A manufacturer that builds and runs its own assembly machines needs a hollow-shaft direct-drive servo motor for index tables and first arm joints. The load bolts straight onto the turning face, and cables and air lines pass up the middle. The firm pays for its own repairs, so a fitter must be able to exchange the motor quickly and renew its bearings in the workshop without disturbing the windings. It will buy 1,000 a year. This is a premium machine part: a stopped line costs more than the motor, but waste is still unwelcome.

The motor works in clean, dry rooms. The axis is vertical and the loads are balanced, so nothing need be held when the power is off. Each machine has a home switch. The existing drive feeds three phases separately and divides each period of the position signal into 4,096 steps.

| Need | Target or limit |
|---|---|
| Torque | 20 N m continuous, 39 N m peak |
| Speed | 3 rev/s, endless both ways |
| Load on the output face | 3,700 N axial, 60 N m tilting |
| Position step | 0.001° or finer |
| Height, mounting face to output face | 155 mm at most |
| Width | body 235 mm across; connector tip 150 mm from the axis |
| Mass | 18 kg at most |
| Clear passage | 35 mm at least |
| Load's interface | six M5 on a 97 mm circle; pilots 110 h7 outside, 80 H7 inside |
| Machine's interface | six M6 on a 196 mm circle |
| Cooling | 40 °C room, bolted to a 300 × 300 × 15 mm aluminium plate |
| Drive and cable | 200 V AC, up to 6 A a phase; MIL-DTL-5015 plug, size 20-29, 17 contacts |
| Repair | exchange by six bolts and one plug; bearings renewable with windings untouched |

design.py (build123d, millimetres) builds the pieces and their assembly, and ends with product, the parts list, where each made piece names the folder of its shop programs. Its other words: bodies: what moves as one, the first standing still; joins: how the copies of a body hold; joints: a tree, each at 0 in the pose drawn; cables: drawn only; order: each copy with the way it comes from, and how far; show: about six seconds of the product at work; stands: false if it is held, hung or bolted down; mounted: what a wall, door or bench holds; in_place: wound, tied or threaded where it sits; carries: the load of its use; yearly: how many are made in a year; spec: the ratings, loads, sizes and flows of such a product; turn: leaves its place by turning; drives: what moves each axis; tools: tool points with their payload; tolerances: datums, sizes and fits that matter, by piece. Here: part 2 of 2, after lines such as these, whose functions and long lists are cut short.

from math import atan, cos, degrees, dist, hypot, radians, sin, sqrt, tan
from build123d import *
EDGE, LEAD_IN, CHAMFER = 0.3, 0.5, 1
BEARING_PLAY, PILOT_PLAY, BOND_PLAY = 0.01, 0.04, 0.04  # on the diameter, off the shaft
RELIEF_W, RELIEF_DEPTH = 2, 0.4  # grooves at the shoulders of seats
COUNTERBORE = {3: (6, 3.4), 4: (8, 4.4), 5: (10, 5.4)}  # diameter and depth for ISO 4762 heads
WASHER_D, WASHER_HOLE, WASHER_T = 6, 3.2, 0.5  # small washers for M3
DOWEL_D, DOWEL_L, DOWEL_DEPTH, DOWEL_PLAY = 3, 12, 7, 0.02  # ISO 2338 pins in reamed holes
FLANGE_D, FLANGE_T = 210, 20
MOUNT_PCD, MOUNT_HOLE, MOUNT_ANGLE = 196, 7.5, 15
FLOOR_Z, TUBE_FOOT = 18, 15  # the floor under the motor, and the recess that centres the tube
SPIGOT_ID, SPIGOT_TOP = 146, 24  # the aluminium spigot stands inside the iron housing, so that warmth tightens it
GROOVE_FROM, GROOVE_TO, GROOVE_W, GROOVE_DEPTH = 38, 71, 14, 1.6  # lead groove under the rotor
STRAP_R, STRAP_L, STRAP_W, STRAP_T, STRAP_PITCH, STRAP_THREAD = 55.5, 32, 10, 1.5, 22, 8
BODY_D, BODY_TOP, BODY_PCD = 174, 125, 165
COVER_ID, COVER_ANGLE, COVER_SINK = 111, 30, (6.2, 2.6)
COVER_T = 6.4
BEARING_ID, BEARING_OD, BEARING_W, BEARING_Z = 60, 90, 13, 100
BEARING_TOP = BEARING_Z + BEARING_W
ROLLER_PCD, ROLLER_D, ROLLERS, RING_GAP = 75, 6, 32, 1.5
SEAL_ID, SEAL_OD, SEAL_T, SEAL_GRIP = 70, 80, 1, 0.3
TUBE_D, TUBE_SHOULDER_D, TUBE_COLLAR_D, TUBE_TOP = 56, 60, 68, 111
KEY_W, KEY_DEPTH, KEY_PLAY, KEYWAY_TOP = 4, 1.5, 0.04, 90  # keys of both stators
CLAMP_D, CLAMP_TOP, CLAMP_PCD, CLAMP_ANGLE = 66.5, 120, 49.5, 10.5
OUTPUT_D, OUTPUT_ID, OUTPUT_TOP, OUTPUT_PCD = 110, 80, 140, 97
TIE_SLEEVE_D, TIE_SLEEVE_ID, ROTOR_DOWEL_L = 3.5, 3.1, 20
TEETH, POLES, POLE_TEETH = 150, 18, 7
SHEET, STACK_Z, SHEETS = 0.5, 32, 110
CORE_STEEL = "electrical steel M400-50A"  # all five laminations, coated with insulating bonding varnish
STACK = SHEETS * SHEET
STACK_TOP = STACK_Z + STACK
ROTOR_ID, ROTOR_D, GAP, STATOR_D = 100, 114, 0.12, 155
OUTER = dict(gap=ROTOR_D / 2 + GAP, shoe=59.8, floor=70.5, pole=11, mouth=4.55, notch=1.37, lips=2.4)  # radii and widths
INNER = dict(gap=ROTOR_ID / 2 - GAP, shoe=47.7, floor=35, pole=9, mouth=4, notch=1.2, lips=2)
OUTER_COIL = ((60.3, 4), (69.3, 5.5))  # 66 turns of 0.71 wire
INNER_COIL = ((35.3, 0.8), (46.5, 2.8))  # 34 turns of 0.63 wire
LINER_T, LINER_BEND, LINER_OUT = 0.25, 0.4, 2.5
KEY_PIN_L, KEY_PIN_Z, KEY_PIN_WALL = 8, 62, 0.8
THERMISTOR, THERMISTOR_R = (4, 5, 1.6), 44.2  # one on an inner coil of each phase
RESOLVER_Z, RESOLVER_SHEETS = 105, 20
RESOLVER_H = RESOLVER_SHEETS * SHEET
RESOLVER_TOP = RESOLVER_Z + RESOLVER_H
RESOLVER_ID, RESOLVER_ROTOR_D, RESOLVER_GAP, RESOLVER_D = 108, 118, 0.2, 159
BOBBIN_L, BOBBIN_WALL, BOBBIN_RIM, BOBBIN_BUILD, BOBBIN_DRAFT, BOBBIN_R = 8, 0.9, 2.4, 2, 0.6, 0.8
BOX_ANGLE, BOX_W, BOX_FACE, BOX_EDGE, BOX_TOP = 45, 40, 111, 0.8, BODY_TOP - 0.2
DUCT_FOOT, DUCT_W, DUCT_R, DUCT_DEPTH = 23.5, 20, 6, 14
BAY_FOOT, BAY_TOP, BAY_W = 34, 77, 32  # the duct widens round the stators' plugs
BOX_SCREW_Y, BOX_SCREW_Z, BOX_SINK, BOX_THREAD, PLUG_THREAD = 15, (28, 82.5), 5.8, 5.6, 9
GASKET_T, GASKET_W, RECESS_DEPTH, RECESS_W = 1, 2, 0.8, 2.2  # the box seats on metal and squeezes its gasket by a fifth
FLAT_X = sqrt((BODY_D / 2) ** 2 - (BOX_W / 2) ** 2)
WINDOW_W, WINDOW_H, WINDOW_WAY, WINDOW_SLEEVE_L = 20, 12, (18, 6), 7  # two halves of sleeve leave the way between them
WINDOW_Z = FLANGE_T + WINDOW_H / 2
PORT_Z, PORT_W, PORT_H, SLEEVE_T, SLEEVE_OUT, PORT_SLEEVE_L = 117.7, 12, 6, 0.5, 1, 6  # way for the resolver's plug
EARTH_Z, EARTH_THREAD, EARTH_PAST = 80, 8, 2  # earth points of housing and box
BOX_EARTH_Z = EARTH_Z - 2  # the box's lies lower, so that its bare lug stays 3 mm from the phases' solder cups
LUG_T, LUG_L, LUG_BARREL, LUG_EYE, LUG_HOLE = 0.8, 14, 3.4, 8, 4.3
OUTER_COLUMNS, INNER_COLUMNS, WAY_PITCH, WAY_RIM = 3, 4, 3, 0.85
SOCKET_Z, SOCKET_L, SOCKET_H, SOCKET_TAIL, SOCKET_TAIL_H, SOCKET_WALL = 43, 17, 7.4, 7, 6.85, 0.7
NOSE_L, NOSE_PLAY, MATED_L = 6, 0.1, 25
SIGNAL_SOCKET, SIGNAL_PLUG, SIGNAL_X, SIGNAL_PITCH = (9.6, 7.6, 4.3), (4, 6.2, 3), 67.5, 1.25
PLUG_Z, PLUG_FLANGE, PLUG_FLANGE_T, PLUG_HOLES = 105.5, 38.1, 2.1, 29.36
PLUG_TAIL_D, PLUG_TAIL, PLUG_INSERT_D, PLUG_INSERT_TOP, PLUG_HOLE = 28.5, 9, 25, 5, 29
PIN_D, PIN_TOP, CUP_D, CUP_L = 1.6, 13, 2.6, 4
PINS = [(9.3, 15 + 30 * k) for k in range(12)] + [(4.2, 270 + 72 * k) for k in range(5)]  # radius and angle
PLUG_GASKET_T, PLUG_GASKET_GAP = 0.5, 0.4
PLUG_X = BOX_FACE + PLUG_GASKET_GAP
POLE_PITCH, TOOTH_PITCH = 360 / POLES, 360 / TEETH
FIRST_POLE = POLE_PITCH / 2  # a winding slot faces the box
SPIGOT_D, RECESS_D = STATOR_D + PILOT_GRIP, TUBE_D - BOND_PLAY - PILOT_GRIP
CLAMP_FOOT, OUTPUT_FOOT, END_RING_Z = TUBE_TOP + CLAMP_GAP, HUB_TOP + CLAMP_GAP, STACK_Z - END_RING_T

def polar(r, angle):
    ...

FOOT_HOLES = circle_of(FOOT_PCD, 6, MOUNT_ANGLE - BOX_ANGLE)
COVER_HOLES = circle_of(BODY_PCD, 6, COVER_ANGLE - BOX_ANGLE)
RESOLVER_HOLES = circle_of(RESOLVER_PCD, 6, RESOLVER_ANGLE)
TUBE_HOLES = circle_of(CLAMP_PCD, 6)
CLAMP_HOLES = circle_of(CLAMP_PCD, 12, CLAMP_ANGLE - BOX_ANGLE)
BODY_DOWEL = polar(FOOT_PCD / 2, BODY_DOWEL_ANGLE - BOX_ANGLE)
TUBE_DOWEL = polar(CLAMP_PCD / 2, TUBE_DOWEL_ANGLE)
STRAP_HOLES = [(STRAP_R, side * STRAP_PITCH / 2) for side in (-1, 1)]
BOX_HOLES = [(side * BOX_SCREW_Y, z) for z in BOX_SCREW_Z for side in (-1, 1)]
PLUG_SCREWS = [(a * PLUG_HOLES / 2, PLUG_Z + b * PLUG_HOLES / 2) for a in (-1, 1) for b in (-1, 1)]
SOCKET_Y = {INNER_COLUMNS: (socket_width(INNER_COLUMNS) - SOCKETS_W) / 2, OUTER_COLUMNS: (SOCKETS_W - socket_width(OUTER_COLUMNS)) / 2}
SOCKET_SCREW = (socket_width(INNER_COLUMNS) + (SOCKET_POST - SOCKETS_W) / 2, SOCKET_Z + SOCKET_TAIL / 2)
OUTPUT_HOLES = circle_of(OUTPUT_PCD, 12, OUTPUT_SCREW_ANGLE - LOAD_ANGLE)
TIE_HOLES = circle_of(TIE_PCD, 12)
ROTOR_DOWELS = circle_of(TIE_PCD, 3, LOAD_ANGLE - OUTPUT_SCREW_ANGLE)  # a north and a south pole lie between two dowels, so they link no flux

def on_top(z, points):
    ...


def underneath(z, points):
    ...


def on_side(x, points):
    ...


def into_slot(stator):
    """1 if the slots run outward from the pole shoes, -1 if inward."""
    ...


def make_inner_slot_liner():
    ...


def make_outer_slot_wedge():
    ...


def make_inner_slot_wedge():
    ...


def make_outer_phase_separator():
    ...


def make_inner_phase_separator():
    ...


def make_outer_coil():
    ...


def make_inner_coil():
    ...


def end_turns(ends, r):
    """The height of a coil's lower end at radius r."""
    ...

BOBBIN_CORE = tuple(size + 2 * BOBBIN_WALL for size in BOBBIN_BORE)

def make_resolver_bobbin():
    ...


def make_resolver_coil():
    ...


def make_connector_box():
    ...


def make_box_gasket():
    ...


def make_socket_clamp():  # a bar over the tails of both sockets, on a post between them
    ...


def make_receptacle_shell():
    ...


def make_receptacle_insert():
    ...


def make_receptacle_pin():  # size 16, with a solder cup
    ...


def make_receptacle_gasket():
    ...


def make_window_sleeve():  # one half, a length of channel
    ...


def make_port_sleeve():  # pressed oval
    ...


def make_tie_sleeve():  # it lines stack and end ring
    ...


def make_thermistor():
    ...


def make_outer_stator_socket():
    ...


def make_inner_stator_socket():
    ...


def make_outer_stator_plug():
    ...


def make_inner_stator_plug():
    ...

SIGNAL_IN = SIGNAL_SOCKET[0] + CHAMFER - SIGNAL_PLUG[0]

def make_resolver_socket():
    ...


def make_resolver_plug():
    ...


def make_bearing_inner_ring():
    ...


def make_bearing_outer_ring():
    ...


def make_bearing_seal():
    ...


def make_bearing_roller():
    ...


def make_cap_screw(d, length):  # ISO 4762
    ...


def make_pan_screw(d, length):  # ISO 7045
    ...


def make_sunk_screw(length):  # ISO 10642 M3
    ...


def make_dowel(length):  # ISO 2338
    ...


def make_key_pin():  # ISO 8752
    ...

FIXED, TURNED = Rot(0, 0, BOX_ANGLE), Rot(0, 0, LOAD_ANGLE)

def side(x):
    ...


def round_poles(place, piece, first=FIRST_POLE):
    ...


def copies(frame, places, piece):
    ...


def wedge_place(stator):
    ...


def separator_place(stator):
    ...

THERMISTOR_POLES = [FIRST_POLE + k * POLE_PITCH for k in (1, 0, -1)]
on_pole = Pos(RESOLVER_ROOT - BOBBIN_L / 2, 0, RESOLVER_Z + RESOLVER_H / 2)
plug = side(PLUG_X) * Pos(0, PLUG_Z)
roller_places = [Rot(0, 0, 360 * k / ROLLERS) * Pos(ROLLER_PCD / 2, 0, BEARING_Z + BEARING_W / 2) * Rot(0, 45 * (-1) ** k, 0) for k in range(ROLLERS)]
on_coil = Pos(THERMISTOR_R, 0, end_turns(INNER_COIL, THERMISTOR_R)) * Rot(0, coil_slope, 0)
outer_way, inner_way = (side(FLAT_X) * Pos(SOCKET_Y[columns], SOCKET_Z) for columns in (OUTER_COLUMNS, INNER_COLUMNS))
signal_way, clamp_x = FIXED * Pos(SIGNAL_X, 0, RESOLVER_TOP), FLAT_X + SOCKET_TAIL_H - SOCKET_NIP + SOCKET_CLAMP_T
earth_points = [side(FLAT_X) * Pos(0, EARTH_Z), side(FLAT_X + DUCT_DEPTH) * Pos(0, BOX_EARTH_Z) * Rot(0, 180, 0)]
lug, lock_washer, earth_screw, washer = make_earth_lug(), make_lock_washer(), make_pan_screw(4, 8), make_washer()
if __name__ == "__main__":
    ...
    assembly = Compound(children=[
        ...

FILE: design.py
        *round_poles(Pos(0, 0, STACK_Z - LINER_OUT), make_inner_slot_liner(), 0),  # Inner slot liner
        *round_poles(Pos(0, 0, STACK_Z + STACK / 2), make_outer_coil()),  # Outer coil
        *round_poles(Pos(0, 0, STACK_Z + STACK / 2), make_inner_coil()),  # Inner coil
        *round_poles(separator_place(OUTER), make_outer_phase_separator(), 0),  # Outer phase separator
        *round_poles(separator_place(INNER), make_inner_phase_separator(), 0),  # Inner phase separator
        *round_poles(wedge_place(OUTER), make_outer_slot_wedge(), 0),  # Outer slot wedge
        *round_poles(wedge_place(INNER), make_inner_slot_wedge(), 0),  # Inner slot wedge
        *copies(FIXED, [Rot(0, 0, angle) * on_coil for angle in THERMISTOR_POLES], make_thermistor()),  # Thermistor
        *round_poles(on_pole, make_resolver_bobbin()),  # Resolver bobbin
        *round_poles(on_pole, make_resolver_coil()),  # Resolver coil
        Pos(0, 0, BEARING_Z) * make_bearing_inner_ring(),  # Bearing inner ring-1
        Pos(0, 0, BEARING_Z) * make_bearing_outer_ring(),  # Bearing outer ring-1
        *copies(TURNED, [Pos(0, 0, BEARING_Z + EDGE), Pos(0, 0, BEARING_TOP - EDGE - SEAL_T)], make_bearing_seal()),  # Bearing seal
        *copies(TURNED, roller_places, make_bearing_roller()),  # Bearing roller
        side(FLAT_X - (GASKET_T - RECESS_DEPTH) / 2) * make_box_gasket(),  # Box gasket-1
        side(FLAT_X) * make_connector_box(),  # Connector box-1
        side(BOX_FACE - (PLUG_GASKET_T - PLUG_GASKET_GAP) / 2) * Pos(0, PLUG_Z) * make_receptacle_gasket(),  # Receptacle gasket-1
        plug * make_receptacle_shell(),  # Receptacle shell-1
        plug * make_receptacle_insert(),  # Receptacle insert-1
        *copies(plug, [Pos(polar(*pin)) for pin in PINS], make_receptacle_pin()),  # Receptacle pin
        outer_way * make_outer_stator_socket(),  # Outer stator socket-1
        outer_way * make_outer_stator_plug(),  # Outer stator plug-1
        inner_way * make_inner_stator_socket(),  # Inner stator socket-1
        inner_way * make_inner_stator_plug(),  # Inner stator plug-1
        side(clamp_x) * Pos(0, SOCKET_SCREW[1]) * Rot(180, 0, 0) * make_socket_clamp(),  # Socket clamp-1
        signal_way * make_resolver_socket(),  # Resolver socket-1
        signal_way * make_resolver_plug(),  # Resolver plug-1
        *copies(side(FLAT_X) * Pos(0, WINDOW_Z), [Rot(0, 0, 0), Rot(0, 0, 180)], make_window_sleeve()),  # Window sleeve
        side(FLAT_X + SLEEVE_OUT) * Pos(0, PORT_Z) * make_port_sleeve(),  # Port sleeve-1
        *[place * Pos(0, 0, z) * lock_washer for place in earth_points for z in (0, WASHER_T + LUG_T)],  # Earth lock washer
        *[place * Pos(0, 0, WASHER_T) * lug for place in earth_points],  # Earth lug
        *[place * Pos(0, 0, LUG_T + 2 * WASHER_T) * earth_screw for place in earth_points],  # Earth screw
        side(STATOR_D / 2 - KEY_DEPTH) * Pos(0, KEY_PIN_Z) * make_key_pin(),  # Stator key pin-1
        *copies(FIXED, on_top(FLANGE_T - DOWEL_L / 2, [BODY_DOWEL]) + on_top(TUBE_FOOT - DOWEL_L / 2, [TUBE_DOWEL]), make_dowel(DOWEL_L)),  # Base dowel
        *copies(TURNED, underneath(STACK_TOP + DOWEL_L / 2, ROTOR_DOWELS), make_dowel(ROTOR_DOWEL_L)),  # Rotor dowel
        *copies(FIXED, underneath(COUNTERBORE[5][1], FOOT_HOLES), make_cap_screw(5, 25)),  # Housing screw
        *copies(FIXED, underneath(COUNTERBORE[4][1], TUBE_HOLES), make_cap_screw(4, 16)),  # Tube screw
        *copies(FIXED, on_top(CLAMP_TOP - COUNTERBORE[4][1], CLAMP_HOLES), make_cap_screw(4, 12)),  # Clamp screw
        *copies(TURNED, on_top(OUTPUT_TOP - COUNTERBORE[4][1], OUTPUT_HOLES), make_cap_screw(4, 30)),  # Output screw
        *copies(TURNED, on_top(END_RING_Z, TIE_HOLES), make_tie_sleeve()),  # Tie sleeve
        *copies(TURNED, underneath(END_RING_Z, TIE_HOLES), washer),  # Tie washer
        *copies(TURNED, underneath(END_RING_Z - WASHER_T, TIE_HOLES), make_cap_screw(3, 65)),  # Tie screw
        *copies(FIXED, on_top(RESOLVER_TOP, RESOLVER_HOLES), washer),  # Resolver washer
        *copies(FIXED, on_top(RESOLVER_TOP + WASHER_T, RESOLVER_HOLES), make_cap_screw(3, 25)),  # Resolver screw
        *copies(FIXED, on_top(FLOOR_Z + STRAP_T, STRAP_HOLES), make_pan_screw(3, 8)),  # Strap screw
        *copies(FIXED, on_side(clamp_x, [SOCKET_SCREW]), make_pan_screw(3, 16)),  # Socket clamp screw
        *copies(FIXED, on_top(BODY_TOP + COVER_T - COVER_SINK[1], COVER_HOLES), make_pan_screw(3, 10)),  # Cover screw
        *copies(FIXED, on_side(BOX_FACE - BOX_SINK, BOX_HOLES), make_cap_screw(3, 25)),  # Box screw
        *copies(FIXED, on_side(PLUG_X + PLUG_FLANGE_T, PLUG_SCREWS), make_sunk_screw(10)),  # Receptacle screw
    ])


# ======== The product ========
AXIAL_LOAD, TILT_MOMENT = 3700, 60  # N and N m on the output ring


def named(piece, count):
    return [f"{piece}-{k + 1}" for k in range(count)]


def made(name, material, finish, **more):
    return {name: {"folder": name.lower().replace(" ", "_"), "material": material, "finish": finish, **more}}


def bought(name, what, finish, **more):
    return {name: {"bought": what, "finish": finish, **more}}


def way(angle):
    """Radially outward, so many degrees from the box."""
    return [*polar(1, BOX_ANGLE + angle), 0]


ABOVE, BELOW, OUTWARD, INWARD = [0, 0, 1], [0, 0, -1], way(0), way(180)


def put(names, direction, travel):
    return {"put": names if isinstance(names, list) else [names], "from": direction, "travel": travel}


def one_by_one(names, direction, travel):
    return [put(name, direction, travel) for name in names]


def bonded(names):
    return [[a, b, "glue"] for a, b in zip(names, names[1:])]


OUTER_STACK, INNER_STACK = named("Outer stator lamination", SHEETS), named("Inner stator lamination", SHEETS)
ROTOR_STACK = named("Rotor lamination", SHEETS)
RESOLVER_STACK, RESOLVER_RING = named("Resolver stator lamination", RESOLVER_SHEETS), named("Resolver rotor lamination", RESOLVER_SHEETS)
OVER_RELIEF = round(RELIEF_W / SHEET)  # sheets that lie over a relief groove
ON_DOWELS = round((ROTOR_DOWEL_L - DOWEL_L / 2) / SHEET)  # sheets that the rotor's dowels pass
BEARING_TURNING = ["Bearing outer ring-1", *named("Bearing seal", 2), *named("Bearing roller", ROLLERS)]
RECEPTACLE = ["Receptacle shell-1", "Receptacle insert-1", *named("Receptacle pin", len(PINS))]
BEARING = "crossed roller bearing CRBH 6013 A UU T1 P5 (preloaded, 0 to -0.01), 60 x 90 x 13"
CONNECTOR = "receptacle MS3102A20-29P, 17 pins, 500 V 13 A"
FILM = "PET"  # polyester fleece and film laminate (DMD), class F


def stator_joins(which, stack):
    """The glue of liners, separators and wedges is the varnish with which the wound stator is impregnated."""
    lower, upper = named(f"{which} insulator", 2)
    liners = named(f"{which} slot liner", POLES)
    return [*bonded([lower, *stack, upper]),
            *[[liner, stack[SHEETS // 2], "glue"] for liner in liners],
            *[[strip, liner, "glue"] for kind in ("slot wedge", "phase separator") for strip, liner in zip(named(f"{which} {kind}", POLES), liners)],
            *[[winding, upper, "tie"] for winding in named(f"{which} coil", POLES)]]


def stack_steps(which, stack):
    lower, upper = named(f"{which} insulator", 2)
    return [{"put": [lower]}, *one_by_one([*stack, upper], ABOVE, 5)]


def winding_steps(which, stator, foot):
    """Liners and wedges slide in from the foot; the separators are pushed in through the slots' mouths."""
    liners, wedges = (put(named(f"{which} {kind}", POLES), BELOW, STACK_TOP + LINER_OUT + CHAMFER - foot) for kind in ("slot liner", "slot wedge"))
    mouth, depth = 90 + 90 * into_slot(stator), abs(stator["floor"] - stator["gap"])
    separators = [put(strip, way(mouth + k * POLE_PITCH), depth) for k, strip in enumerate(named(f"{which} phase separator", POLES))]
    return [liners, {"put": named(f"{which} coil", POLES), "in_place": "wound"}, *separators, wedges]


def earth_steps(point, direction):
    """One toothed washer bites the bare metal under the lug, the other locks the screw."""
    return one_by_one([f"Earth lock washer-{2 * point - 1}", f"Earth lug-{point}", f"Earth lock washer-{2 * point}", f"Earth screw-{point}"], direction, 25)


# ---- Wiring
LEAD_D, JUMPER_D, SIGNAL_D, TAIL_D, EARTH_D = 1.5, 1.2, 1, 0.5, 2  # over the insulation
PHASE_COLOURS = ("red plastic", "white plastic", "black plastic")
LANES, SENSOR_LANE = (5.9, 4.2, 2.5), 0.8  # the leads lie side by side in window and groove
UPPER_ROW, LOWER_ROW = WINDOW_Z + 1.2, WINDOW_Z - 1.2  # in the window: the outer stator's leads, the inner stator's
OUTER_WAYS, INNER_WAYS, RESOLVER_WAYS = (68, 65.5, 63), (41, 39, 37), (67.5, 65.5, 63.5)  # radius of each phase's jumpers
DUCT_X, BEHIND_R, TURN, TAP_OFF = 91.7, 73.2, 6, 2  # run in the box, run behind the coils, bend radius, degrees off a coil's middle
CUP_X, GROOVE_LEVEL, BARREL = PLUG_X - PLUG_TAIL - CUP_L, FLOOR_Z - GROOVE_DEPTH / 2, WASHER_T + LUG_BARREL / 2 + EDGE
RESOLVER_END = RESOLVER_Z + (RESOLVER_H + BOBBIN_CORE[1]) / 2 + BOBBIN_BUILD
SIGNAL_Z, SIGNAL_BACK = RESOLVER_TOP + SIGNAL_SOCKET[2] / 2, SIGNAL_X + SIGNAL_IN + SIGNAL_PLUG[0]
SENSOR_Z = end_turns(INNER_COIL, THERMISTOR_R) - THERMISTOR[2]


def at(x, y, z, dx=0, dy=0, dz=0):
    """A point of a lead and its heading, with the box on +x."""
    c, s = polar(1, BOX_ANGLE)
    size = hypot(dx, dy, dz)
    return ["frame", [x * c - y * s, x * s + y * c, z], [(dx * c - dy * s) / size, (dx * s + dy * c) / size, dz / size]]


def around(r, angle, z, out=0, along=0, up=0):
    c, s = polar(1, angle)
    return at(r * c, r * s, z, out * c - along * s, out * s + along * c, up)


def cable(d, finish, points):
    return {"d": d, "finish": finish, "through": points}


def cup(pin):
    y, z = polar(*PINS[pin])
    return y, PLUG_Z + z


def contact(columns, column, row):
    """Where a way of a stator's socket and plug lies."""
    return FLAT_X + SOCKET_H / 2 + (row - 0.5) * WAY_PITCH, SOCKET_Y[columns] + (column - (columns - 1) / 2) * WAY_PITCH


def pole_angle(k):
    return FIRST_POLE + k * POLE_PITCH


def jumper(r, first, last, z, rise):
    """From the end of one coil to the end of another."""
    turn, up = degrees(abs(rise) / r), (1 if rise > 0 else -1)
    a, b = first + TAP_OFF, last - TAP_OFF
    run = [around(r, angle, z + rise, along=1) for angle in (a + turn, (a + b) / 2, b - turn)]
    return [around(r, a, z, up=up), *run, around(r, b, z, up=-up)]


def coil_jumper(ends, ways, k):
    return jumper(ways[k % 3], pole_angle(k), pole_angle(k + 3), end_turns(ends, ways[k % 3]), -3.6)


def down_the_box(pin, place, run_x=DUCT_X):
    """From a pin's solder cup to a way of a plug."""
    (y, z), (x, end) = cup(pin), place
    lane = end * DUCT_W / BAY_W
    return [at(CUP_X, y, z, dx=-1), at(run_x, y, z + run_x - CUP_X, dz=-1), at(run_x, lane, EARTH_Z, 0, (end - lane) / 20, -1), at(x, end, SOCKET_Z + MATED_L, dz=-1)]


def link(p):
    """The loop between the two plugs that puts a phase's outer and inner coils in series."""
    (x, a), (_, b), top = contact(OUTER_COLUMNS, p, 0), contact(INNER_COLUMNS, 1 + p, 0), SOCKET_Z + MATED_L
    over = [at(x + (p - 1) * (LEAD_D - EDGE), y, top + TURN - CHAMFER, dy=-1) for y in (a - TURN, b + TURN)]
    return [at(x, a, top, dz=1), *over, at(x, b, top, dz=-1)]


def through_window(place, lane, level):
    """From a way of a socket into the motor."""
    x, y = place
    return [at(x, y, SOCKET_Z, dz=-1), at(FLAT_X + TURN, (y + 2 * lane) / 3, level + TURN, 0, (lane - y) / 15, -1), at(FLAT_X, lane, level, dx=-1)]


def to_outer_coil(hand, k):
    """From the window, behind the coils, to the outer coil k poles to one side of it."""
    angle, r = pole_angle(k), BEHIND_R + (k - 1) * LEAD_D
    behind = [around(r, hand * a, UPPER_ROW, along=hand) for a in ((), (FIRST_POLE + TAP_OFF, angle - 8), (FIRST_POLE + TAP_OFF, angle - 8))[k]]
    return [*behind, around(OUTER_COIL[1][0], hand * (angle - (0 if k else TAP_OFF)), UPPER_ROW, out=-1, along=hand / 2)]


def under_strap(lane):
    """From the window down into the groove."""
    return [at(FLAT_X - WINDOW_SLEEVE_L, lane, LOWER_ROW, dx=-1), *[at(STRAP_R + end * STRAP_W / 2, lane, GROOVE_LEVEL, dx=-1) for end in (1, -1)]]


def to_inner_coil(hand, k):
    """Under the strap and up to the inner coil k poles to one side of the groove."""
    angle, r = hand * (pole_angle(k) - TAP_OFF), INNER_WAYS[k if hand > 0 else 2 - k]
    bend = [around(THERMISTOR_R - 2 * k, hand * 12, FLOOR_Z + 1.5, -0.4, hand, 0.2), around(r + 1, angle - hand * 12, FLOOR_Z + 3, along=hand, up=0.1)]
    return [*under_strap(hand * LANES[k]), *bend[:k], around(r, angle, end_turns(INNER_COIL, r), up=1)]


def to_thermistor(hand):
    """To one end of the chain of three thermistors."""
    angle = THERMISTOR_POLES[0] + TAP_OFF if hand > 0 else THERMISTOR_POLES[-1] - TAP_OFF
    run = [around(THERMISTOR_R + 1, a, FLOOR_Z + 1.5, along=1) for a in (9, angle - 6)] if hand > 0 else []
    return [*under_strap(hand * SENSOR_LANE), *run, around(THERMISTOR_R, angle, SENSOR_Z, up=1)]


def to_resolver_plug(pin, lane):
    y, z = cup(pin)
    return [at(CUP_X, y, z, dx=-1), at(FLAT_X + 2 * SLEEVE_OUT, lane / 2, SIGNAL_Z, dx=-1), at(SIGNAL_BACK, lane, SIGNAL_Z, dx=-1)]


def to_resolver_coil(lane, k, r):
    """From the resolver's socket over the bobbins to a coil."""
    hand, level = (1 if k >= 0 else -1), RESOLVER_END + 3 + TAIL_D * max(k, 0)
    angle = pole_angle(k) - hand * TAP_OFF
    run = [around(r, a, level, along=hand) for a in ((hand * 5, angle - hand * 2.5) if k > 0 else (angle - hand * 2.5,))]
    return [at(SIGNAL_X, lane, SIGNAL_Z, dx=-1), at(SIGNAL_X - 2.5, lane, SIGNAL_Z + 2, 0, hand * 0.3, 1), *run, around(r, angle, RESOLVER_END, up=-1)]


def to_earth_lug(pin, barrel_x, eye_z, loop=False):
    y, z = cup(pin)
    bend = [at(CUP_X - TURN, y / 2, z - TURN, dz=-1)] if loop else []
    return [at(CUP_X, y, z, dx=-1), *bend, at(barrel_x, 0, eye_z + LUG_L, dx=len(bend) / 2, dz=-1)]


def signal_lane(k):
    return (1.5 - k) * SIGNAL_PITCH


# Electrics. The drive is a separate cabinet. Each stator's leads end in a keyed socket; the box's harness plugs onto the three sockets.
#   Motor rail: 200 V AC drive, three separately fed phases of 4.4 ohms, 3.4 A rated and 6 A peak, on 0.5 mm2 PTFE leads; pins 13 A, plugs 8.5 A.
#     Phases A, B, C: pins 10, 11, 12 > 6-way plug > six outer coils > link between the plugs > 8-way plug > six inner coils > pins 7, 8, 9.
#     Neighbouring poles drive their flux inward and outward in turn, and each inner coil aids the outer one that it faces.
#   Heat: the drive's PTC input, 2.5 V: pin 6 > 8-way plug > three thermistors in series > pin 17. At 110 C in any phase the drive cuts all three.
#   Resolver rail: the drive's 6 kHz exciter, about 10 V and 12 mA a phase.
#     Red, white, black: pins 2, 3, 4 > 4-way plug > six coils each > star point > blue common > pin 5. Pin 15 takes the drain wire of the foil round these four.
#   Earth, the only green leads: pin 14 > the housing's lug; pin 16 > the box's lug, each on a masked, bare spot.
#     Housing > base > centre tube are bonded by their bare, pressed pilots and twelve screws; cover and resolver screen lie on bare seats,
#     and the receptacle's shell on a conductive gasket. Each unit is tried at 10 A, from pin 14 to the clamp ring and the shell, against 0.1 ohm.
#   There is no brake, fan or board. Fuses and the stop button's contactor are in the drive.
#   Leads are laced to the coil ends, and the harness has spare length to swing the box out; lacing and spare are left out
PHASES = list(enumerate(PHASE_COLOURS))
CABLES = [
    # The box's harness
    *[cable(LEAD_D, colour, down_the_box(9 + p, contact(OUTER_COLUMNS, p, 1))) for p, colour in PHASES],
    *[cable(LEAD_D, colour, link(p)) for p, colour in PHASES],
    *[cable(LEAD_D, colour, down_the_box(6 + p, contact(INNER_COLUMNS, 1 + p, 1))) for p, colour in PHASES],
    *[cable(SIGNAL_D, "yellow plastic", down_the_box(pin, contact(INNER_COLUMNS, 0, row), DUCT_X - LEAD_D)) for row, pin in enumerate((5, 16))],
    *[cable(SIGNAL_D, colour, to_resolver_plug(1 + k, signal_lane(k))) for k, colour in enumerate((*PHASE_COLOURS, "blue plastic"))],
    cable(TAIL_D, "zinc steel", to_resolver_plug(14, 0)),
    cable(EARTH_D, "green plastic", to_earth_lug(13, FLAT_X + BARREL, EARTH_Z)),
    cable(EARTH_D, "green plastic", to_earth_lug(15, FLAT_X + DUCT_DEPTH - BARREL, BOX_EARTH_Z, loop=True)),
    # Outer stator
    *[cable(LEAD_D, colour, through_window(contact(OUTER_COLUMNS, p, 1), LANES[2 - p] - LEAD_D, UPPER_ROW) + to_outer_coil(1, p)) for p, colour in PHASES],
    *[cable(LEAD_D, colour, through_window(contact(OUTER_COLUMNS, p, 0), LEAD_D - LANES[p], UPPER_ROW) + to_outer_coil(-1, 2 - p)) for p, colour in PHASES],
    *[cable(JUMPER_D, PHASE_COLOURS[k % 3], coil_jumper(OUTER_COIL, OUTER_WAYS, k)) for k in range(POLES - 3)],
    # Inner stator
    *[cable(LEAD_D, colour, through_window(contact(INNER_COLUMNS, 1 + p, 0), -LANES[2 - p], LOWER_ROW) + to_inner_coil(-1, 2 - p)) for p, colour in PHASES],
    *[cable(LEAD_D, colour, through_window(contact(INNER_COLUMNS, 1 + p, 1), LANES[p], LOWER_ROW) + to_inner_coil(1, p)) for p, colour in PHASES],
    *[cable(JUMPER_D, PHASE_COLOURS[k % 3], coil_jumper(INNER_COIL, INNER_WAYS, k)) for k in range(POLES - 3)],
    *[cable(SIGNAL_D, "yellow plastic", through_window(contact(INNER_COLUMNS, 0, row), hand * SENSOR_LANE, LOWER_ROW) + to_thermistor(hand)) for row, hand in enumerate((-1, 1))],
    *[cable(SIGNAL_D, "yellow plastic", jumper(THERMISTOR_R, angle, angle + POLE_PITCH, SENSOR_Z, -3)) for angle in THERMISTOR_POLES[1:]],
    # Resolver
    *[cable(TAIL_D, colour, to_resolver_coil(signal_lane(p), p, RESOLVER_WAYS[p])) for p, colour in PHASES],
    cable(TAIL_D, "blue plastic", to_resolver_coil(signal_lane(3), -1, RESOLVER_WAYS[1])),
    *[cable(TAIL_D, PHASE_COLOURS[k % 3], jumper(RESOLVER_WAYS[k % 3], pole_angle(k), pole_angle(k + 3), RESOLVER_END, 2.5)) for k in range(POLES - 3)],
    *[cable(TAIL_D, "blue plastic", jumper(RESOLVER_WAYS[1] + 1, pole_angle(k), pole_angle(k + 1), RESOLVER_END, 3.5)) for k in (-3, -2)],
]

product = {
    "name": "Hollow-shaft direct-drive rotary actuator",
    "yearly": 1000,
    "pieces": {
        **made("Base", "aluminium 6061-T6", "black anodised"),

        **made("Housing", "cast iron", "blackened steel"),  # black oxide on iron
        **made("Cover", "aluminium 6061-T6", "black anodised"),
        **made("Centre tube", "steel C45", "blackened steel"),
        **made("Clamp ring", "alloy steel 42CrMo4", "blackened steel"),  # as sold, 30 HRC: its screws dish it, with up to 480 MPa
        **made("Resolver screen", "mild steel S235", "zinc steel"),
        **made("Lead strap", "PET", "white plastic"),
        **made("Rotor hub", "steel C45", "steel"),
        **made("Output ring", "steel C45", "steel"),
        **made("Rotor end ring", "stainless steel 304", "stainless steel"),
        **made("Outer stator lamination", CORE_STEEL, "steel"),
        **made("Inner stator lamination", CORE_STEEL, "steel"),
        **made("Rotor lamination", CORE_STEEL, "steel"),
        **made("Resolver stator lamination", CORE_STEEL, "steel"),
        **made("Resolver rotor lamination", CORE_STEEL, "steel"),
        **made("Outer insulator", "PBT-GF30 V0", "white plastic"),
        **made("Inner insulator", "PBT-GF30 V0", "white plastic"),
        **made("Outer slot liner", FILM, "white plastic", flexible=True),
        **made("Inner slot liner", FILM, "white plastic", flexible=True),
        **made("Outer slot wedge", FILM, "white plastic", flexible=True),
        **made("Inner slot wedge", FILM, "white plastic", flexible=True),
        **made("Outer phase separator", FILM, "white plastic", flexible=True),
        **made("Inner phase separator", FILM, "white plastic", flexible=True),
        **made("Resolver bobbin", "PBT-GF30", "white plastic"),
        **made("Socket clamp", "PBT-GF30 V0", "white plastic"),
        **made("Connector box", "aluminium 6061-T6", "black anodised"),
        **made("Box gasket", "rubber NBR", "black rubber"),
        **bought("Outer coil", "enamelled copper wire 0.71, class F, 66 turns", "copper", material="copper", grams=38),
        **bought("Inner coil", "enamelled copper wire 0.63, class F, 34 turns", "copper", material="copper", grams=14),
        **bought("Resolver coil", "enamelled copper wire 0.28, class F, 100 turns", "copper", material="copper", grams=3),
        **bought("Thermistor", "PTC thermistor DIN 44082, 110 C, sleeved for 2.5 kV", "yellow plastic", grams=0.1),
        **bought("Bearing inner ring", BEARING, "blackened steel", grams=100),
        **bought("Bearing outer ring", BEARING, "steel", grams=140),
        **bought("Bearing seal", BEARING, "black rubber", grams=2),
        **bought("Bearing roller", BEARING, "steel", grams=1.3),
        **bought("Receptacle shell", CONNECTOR, "#77774a paint", material="aluminium", grams=24),  # olive plating
        **bought("Receptacle insert", CONNECTOR, "black plastic", grams=10),
        **bought("Receptacle pin", CONNECTOR, "brass", material="brass", grams=0.5),
        **bought("Receptacle gasket", "conductive flange gasket for MIL-DTL-5015 shell 20, wire mesh in NBR", "black rubber", material="rubber NBR", grams=1),
        **bought("Outer stator socket", "connector Micro-Fit 43020-0601, 6 ways, 600 V 8.5 A", "black plastic", material="PA6 V0", grams=1.5),
        **bought("Outer stator plug", "connector Micro-Fit 43025-0600, 6 ways, 600 V 8.5 A", "black plastic", material="PA6 V0", grams=1.5),
        **bought("Inner stator socket", "connector Micro-Fit 43020-0801, 8 ways, 600 V 8.5 A", "black plastic", material="PA6 V0", grams=2),
        **bought("Inner stator plug", "connector Micro-Fit 43025-0800, 8 ways, 600 V 8.5 A", "black plastic", material="PA6 V0", grams=2),
        **bought("Resolver socket", "connector PicoBlade 51047-0400, 4 ways, 125 V 1 A", "white plastic", material="PA6 V0", grams=0.2),
        **bought("Resolver plug", "connector PicoBlade 51021-0400, 4 ways, 125 V 1 A", "white plastic", material="PA6 V0", grams=0.1),
        **bought("Window sleeve", "silicone channel 20 x 6, cut 7 long", "white plastic", material="silicone", grams=0.7),
        **bought("Port sleeve", "silicone-glass sleeving, 9 bore x 0.5, cut 6 long", "white plastic", material="silicone", grams=0.1),
        **bought("Earth lug", "ring terminal M4, 1.5 mm2, tinned copper", "zinc steel", material="copper", grams=1),
        **bought("Earth lock washer", "toothed lock washer DIN 6797 A 4.3", "zinc steel", material="spring steel", grams=0.1),
        **bought("Earth screw", "ISO7045 M4x8", "zinc steel"),
        **bought("Stator key pin", "slotted spring pin ISO 8752, 4 x 8", "blackened steel", material="spring steel", grams=0.5),
        **bought("Base dowel", "ISO2338 3x12", "steel"),
        **bought("Rotor dowel", "ISO2338 3x20", "steel"),
        **bought("Housing screw", "ISO4762 M5x25", "blackened steel"),
        **bought("Tube screw", "ISO4762 M4x16", "blackened steel"),
        **bought("Clamp screw", "ISO4762 M4x12", "blackened steel"),
        **bought("Output screw", "ISO4762 M4x30", "blackened steel"),
        # In its sleeve and on its washer a tie screw touches metal only at its thread, so the screws form no shorted cage round the rotor's flux
        **bought("Tie sleeve", "insulating tube 3.1 x 3.5, polyimide, cut 57.7 long", "brown plastic", grams=0.17),
        **bought("Tie washer", "insulating washer 3.2 x 6 x 0.5, glass-epoxy G10", "green plastic", material="FR4", grams=0.02),
        **bought("Tie screw", "ISO4762 M3x65", "stainless steel"),
        **bought("Resolver washer", "small washer ISO 7092 M3", "zinc steel", material="steel", grams=0.08),
        **bought("Resolver screw", "ISO4762 M3x25", "blackened steel"),
        **bought("Strap screw", "ISO7045 M3x8", "zinc steel"),
        **bought("Socket clamp screw", "ISO7045 M3x16", "zinc steel"),
        **bought("Cover screw", "ISO7045 M3x10", "zinc steel"),
        **bought("Box screw", "ISO4762 M3x25", "blackened steel"),
        **bought("Receptacle screw", "ISO10642 M3x10", "zinc steel"),
    },
    "bodies": {
        "frame": ["Base-1"],
        "rotor": ["Output ring-1", "Rotor hub-1", "Rotor end ring-1", *ROTOR_STACK, *RESOLVER_RING, *BEARING_TURNING, *named("Rotor dowel", 3),
                  *named("Output screw", 12), *named("Tie sleeve", 12), *named("Tie washer", 12), *named("Tie screw", 12)],
    },
    # All screws but those of the cover, the receptacle and the earth lugs are set in medium thread locker, which has no join here
    "joins": [
        *stator_joins("Outer", OUTER_STACK), *stator_joins("Inner", INNER_STACK),
        *bonded([*ROTOR_STACK, "Rotor hub-1"]), *bonded(RESOLVER_STACK), *bonded(RESOLVER_RING),
        *[[sheet, "Housing-1", "glue"] for sheet in OUTER_STACK[:-OVER_RELIEF]],
        *[[sheet, "Centre tube-1", "glue"] for sheet in INNER_STACK[:-OVER_RELIEF]],
        *[[sheet, "Rotor hub-1", "glue"] for sheet in RESOLVER_RING[OVER_RELIEF:]],
        *[[bobbin, RESOLVER_STACK[RESOLVER_SHEETS // 2], "glue"] for bobbin in named("Resolver bobbin", POLES)],
        *[[winding, bobbin, "linked"] for winding, bobbin in zip(named("Resolver coil", POLES), named("Resolver bobbin", POLES))],
        *[[bead, f"Inner coil-{k}", "glue"] for bead, k in zip(named("Thermistor", 3), (2, 1, POLES))],
        ["Housing-1", "Base-1", "press"], ["Centre tube-1", "Base-1", "press"],
        *[[pin, "Base-1", "press"] for pin in named("Base dowel", 2)],
        *[[pin, piece, "press"] for pin in named("Rotor dowel", 3) for piece in ("Rotor hub-1", *ROTOR_STACK[1 - ON_DOWELS:])],
        ["Stator key pin-1", "Housing-1", "press"],
        ["Outer stator plug-1", "Outer stator socket-1", "snap"], ["Inner stator plug-1", "Inner stator socket-1", "snap"],
        ["Resolver socket-1", RESOLVER_STACK[-1], "glue"], ["Resolver plug-1", "Resolver socket-1", "press"],
        ["Window sleeve-1", "Base-1", "glue"], ["Window sleeve-2", "Housing-1", "glue"], ["Port sleeve-1", "Housing-1", "glue"],
    ],
    # Both pressed pilots stay tight over their whole bands, and the resolver's seat runs true to them
    "tolerances": {
        "Base": {"features": [{"at": [0, SPIGOT_D / 2, (FLANGE_T + SPIGOT_TOP) / 2], "size": "js6"},
                              {"at": [0, RECESS_D / 2, (TUBE_FOOT + FLOOR_Z) / 2], "size": "JS6"}]},
        "Housing": {"features": [{"at": [0, STATOR_D / 2, STACK_Z], "size": "JS6"},
                                 {"at": [-RESOLVER_D / 2, 0, RESOLVER_TOP], "size": "H7", "position": 0.04}]},
        "Centre tube": {"features": [{"at": [0, (TUBE_D - BOND_PLAY) / 2, STACK_Z], "size": "js6"}]},
    },
    "joints": [{"name": "turn", "type": "hinge", "on": "frame", "moves": "rotor", "at": [0, 0, BEARING_Z + BEARING_W / 2], "axis": ABOVE}],
    # No gearing and no magnets: a phase draws 42 teeth into line on each face of the rotor, and the next phase joins in before it lets go.
    # The sheets' field gives 20 N m at 3.1 A (3.4 A at the weakest angle), 41 N m or more at 6 A, and 10 N m at top speed.
    # Rated torque costs 42 W cold, 15 W of it in the inner stator. It holds for good on a 300 x 300 x 15 aluminium plate at 40 C: the winding nears 95 C.
    "drives": [{"joint": "turn", "by": ["Outer coil-1", ROTOR_STACK[SHEETS // 2]], "rated": 20, "peak": 39, "speed": 1080, "brake": False}],
    "tools": [{"on": "Output ring-1", "at": [0, 0, OUTPUT_TOP], "payload_kg": round(AXIAL_LOAD / 9.81)}],
    "carries": [{"on": ["Output ring-1"], "newtons": AXIAL_LOAD}],
    "cables": CABLES,
    "order": [
        {"group": "outer stack", "steps": stack_steps("Outer", OUTER_STACK)},
        {"group": "inner stack", "steps": stack_steps("Inner", INNER_STACK)},
        # Each bare stack cures on its carrier in a jig that holds its teeth to the carrier's dowel slot; the two stators then agree within 0.05 degrees.
        # The varnish is trickled onto the coil ends, with the gap face and the carrier's seats, pilot, threads and earth point masked.
        {"group": "drum", "steps": [
            {"put": ["Housing-1"]}, put("Stator key pin-1", OUTWARD, 15), put("@outer stack", BELOW, 76), *winding_steps("Outer", OUTER, FLANGE_T),
            put("Window sleeve-2", BELOW, 15), put("Port sleeve-1", OUTWARD, 15)]},
        {"group": "column", "steps": [
            {"put": ["Centre tube-1"]}, put("@inner stack", BELOW, 80), *winding_steps("Inner", INNER, TUBE_FOOT), put(named("Thermistor", 3), BELOW, 15)]},
        {"group": "rotor stack", "steps": [{"put": ROTOR_STACK[:1]}, *one_by_one(ROTOR_STACK[1:], ABOVE, 5)]},
        {"group": "resolver ring", "steps": [{"put": RESOLVER_RING[:1]}, *one_by_one(RESOLVER_RING[1:], ABOVE, 5)]},
        *[{"group": f"tie {k}", "steps": [{"put": [f"Tie screw-{k}"]}, *one_by_one([f"Tie washer-{k}", f"Tie sleeve-{k}"], ABOVE, 70)]} for k in range(1, 13)],
        {"group": "rotor", "steps": [
            {"put": ["Rotor hub-1"]}, put(named("Rotor dowel", 3), BELOW, 15), put("@rotor stack", BELOW, 20), put("Rotor end ring-1", BELOW, 10),
            *one_by_one([f"@tie {k}" for k in range(1, 13)], BELOW, 66), put("@resolver ring", ABOVE, 20),
            put(["Bearing inner ring-1", *BEARING_TURNING], ABOVE, 20), put("Output ring-1", ABOVE, 10), put(named("Output screw", 12), ABOVE, 40)]},
        *[{"group": f"resolver pole {k}", "steps": [{"put": [f"Resolver bobbin-{k}"]}, {"put": [f"Resolver coil-{k}"], "in_place": "wound"}]} for k in range(1, POLES + 1)],
        {"group": "resolver stator", "steps": [
            {"put": RESOLVER_STACK[:1]}, *one_by_one(RESOLVER_STACK[1:], ABOVE, 5),
            *[put(f"@resolver pole {k + 1}", way(180 + FIRST_POLE + k * POLE_PITCH), 15) for k in range(POLES)], put("Resolver socket-1", ABOVE, 10)]},
        # The harness is soldered to the receptacle on the bench
        {"group": "box", "steps": [
            {"put": ["Connector box-1"]}, *earth_steps(2, INWARD), put("Box gasket-1", INWARD, 25),
            put("Receptacle gasket-1", OUTWARD, 10), put(RECEPTACLE, OUTWARD, 20), put(named("Receptacle screw", 4), OUTWARD, 30)]},
        {"put": ["Base-1"]}, put(named("Base dowel", 2), ABOVE, 15), put("Window sleeve-1", ABOVE, 15),
        # The screws draw each carrier onto its pilot. The inner stator's leads are laid on the open base and strapped, with their socket outside;
        # the drum comes down over them, and brings the outer stator's leads in the upper half of the window.
        put("@column", ABOVE, 20), put(named("Tube screw", 6), BELOW, 20),
        put("Lead strap-1", ABOVE, 10), put(named("Strap screw", 2), ABOVE, 15),
        put("@drum", ABOVE, 100), put(named("Housing screw", 6), BELOW, 30),
        put(["Outer stator socket-1", "Inner stator socket-1"], OUTWARD, 20), put("Socket clamp-1", OUTWARD, 20), put("Socket clamp screw-1", OUTWARD, 25),
        put("Resolver screen-1", ABOVE, 35),
        # A guide mandrel, clamped in the tube's bore, lengthens the bearing seat by 70: the bearing runs on it before the end ring reaches the stators
        put("@rotor", ABOVE, 100), put("Clamp ring-1", ABOVE, 35), put(named("Clamp screw", 12), ABOVE, 40),
        put("@resolver stator", ABOVE, 45), put(named("Resolver washer", 6), ABOVE, 30), put(named("Resolver screw", 6), ABOVE, 45),
        # With the box swung out beside the flat, its earth lead is screwed on and its three plugs are pushed home
        *earth_steps(1, OUTWARD), put(["Outer stator plug-1", "Inner stator plug-1"], ABOVE, 7), put("Resolver plug-1", OUTWARD, 20),
        put("@box", OUTWARD, 25), put(named("Box screw", 4), OUTWARD, 35),
        put("Cover-1", ABOVE, 20), put(named("Cover screw", 6), ABOVE, 25),
    ],
    "show": [*[{"move": {"turn": angle}, "seconds": 0.9} for angle in (90, 180, 270, 360)], {"move": {"turn": 0}, "seconds": 2.4}],
    "stands": False,  # it is bolted to the machine's frame
    "mounted": ["Base-1"],
    "spec": {
        "grams": 14000, "size": [FLANGE_D, FLANGE_D, OUTPUT_TOP], "volts": 200,
        "mates": [["Output ring-1", "M5"], ["Output ring-1", f"PCD {OUTPUT_PCD}"], ["Base-1", f"PCD {MOUNT_PCD}"]],
        "loads": [{"on": "Output ring-1", "newtons": AXIAL_LOAD, "way": BELOW, "at": [1000 * TILT_MOMENT / AXIAL_LOAD, 0, OUTPUT_TOP]}],
    },
}
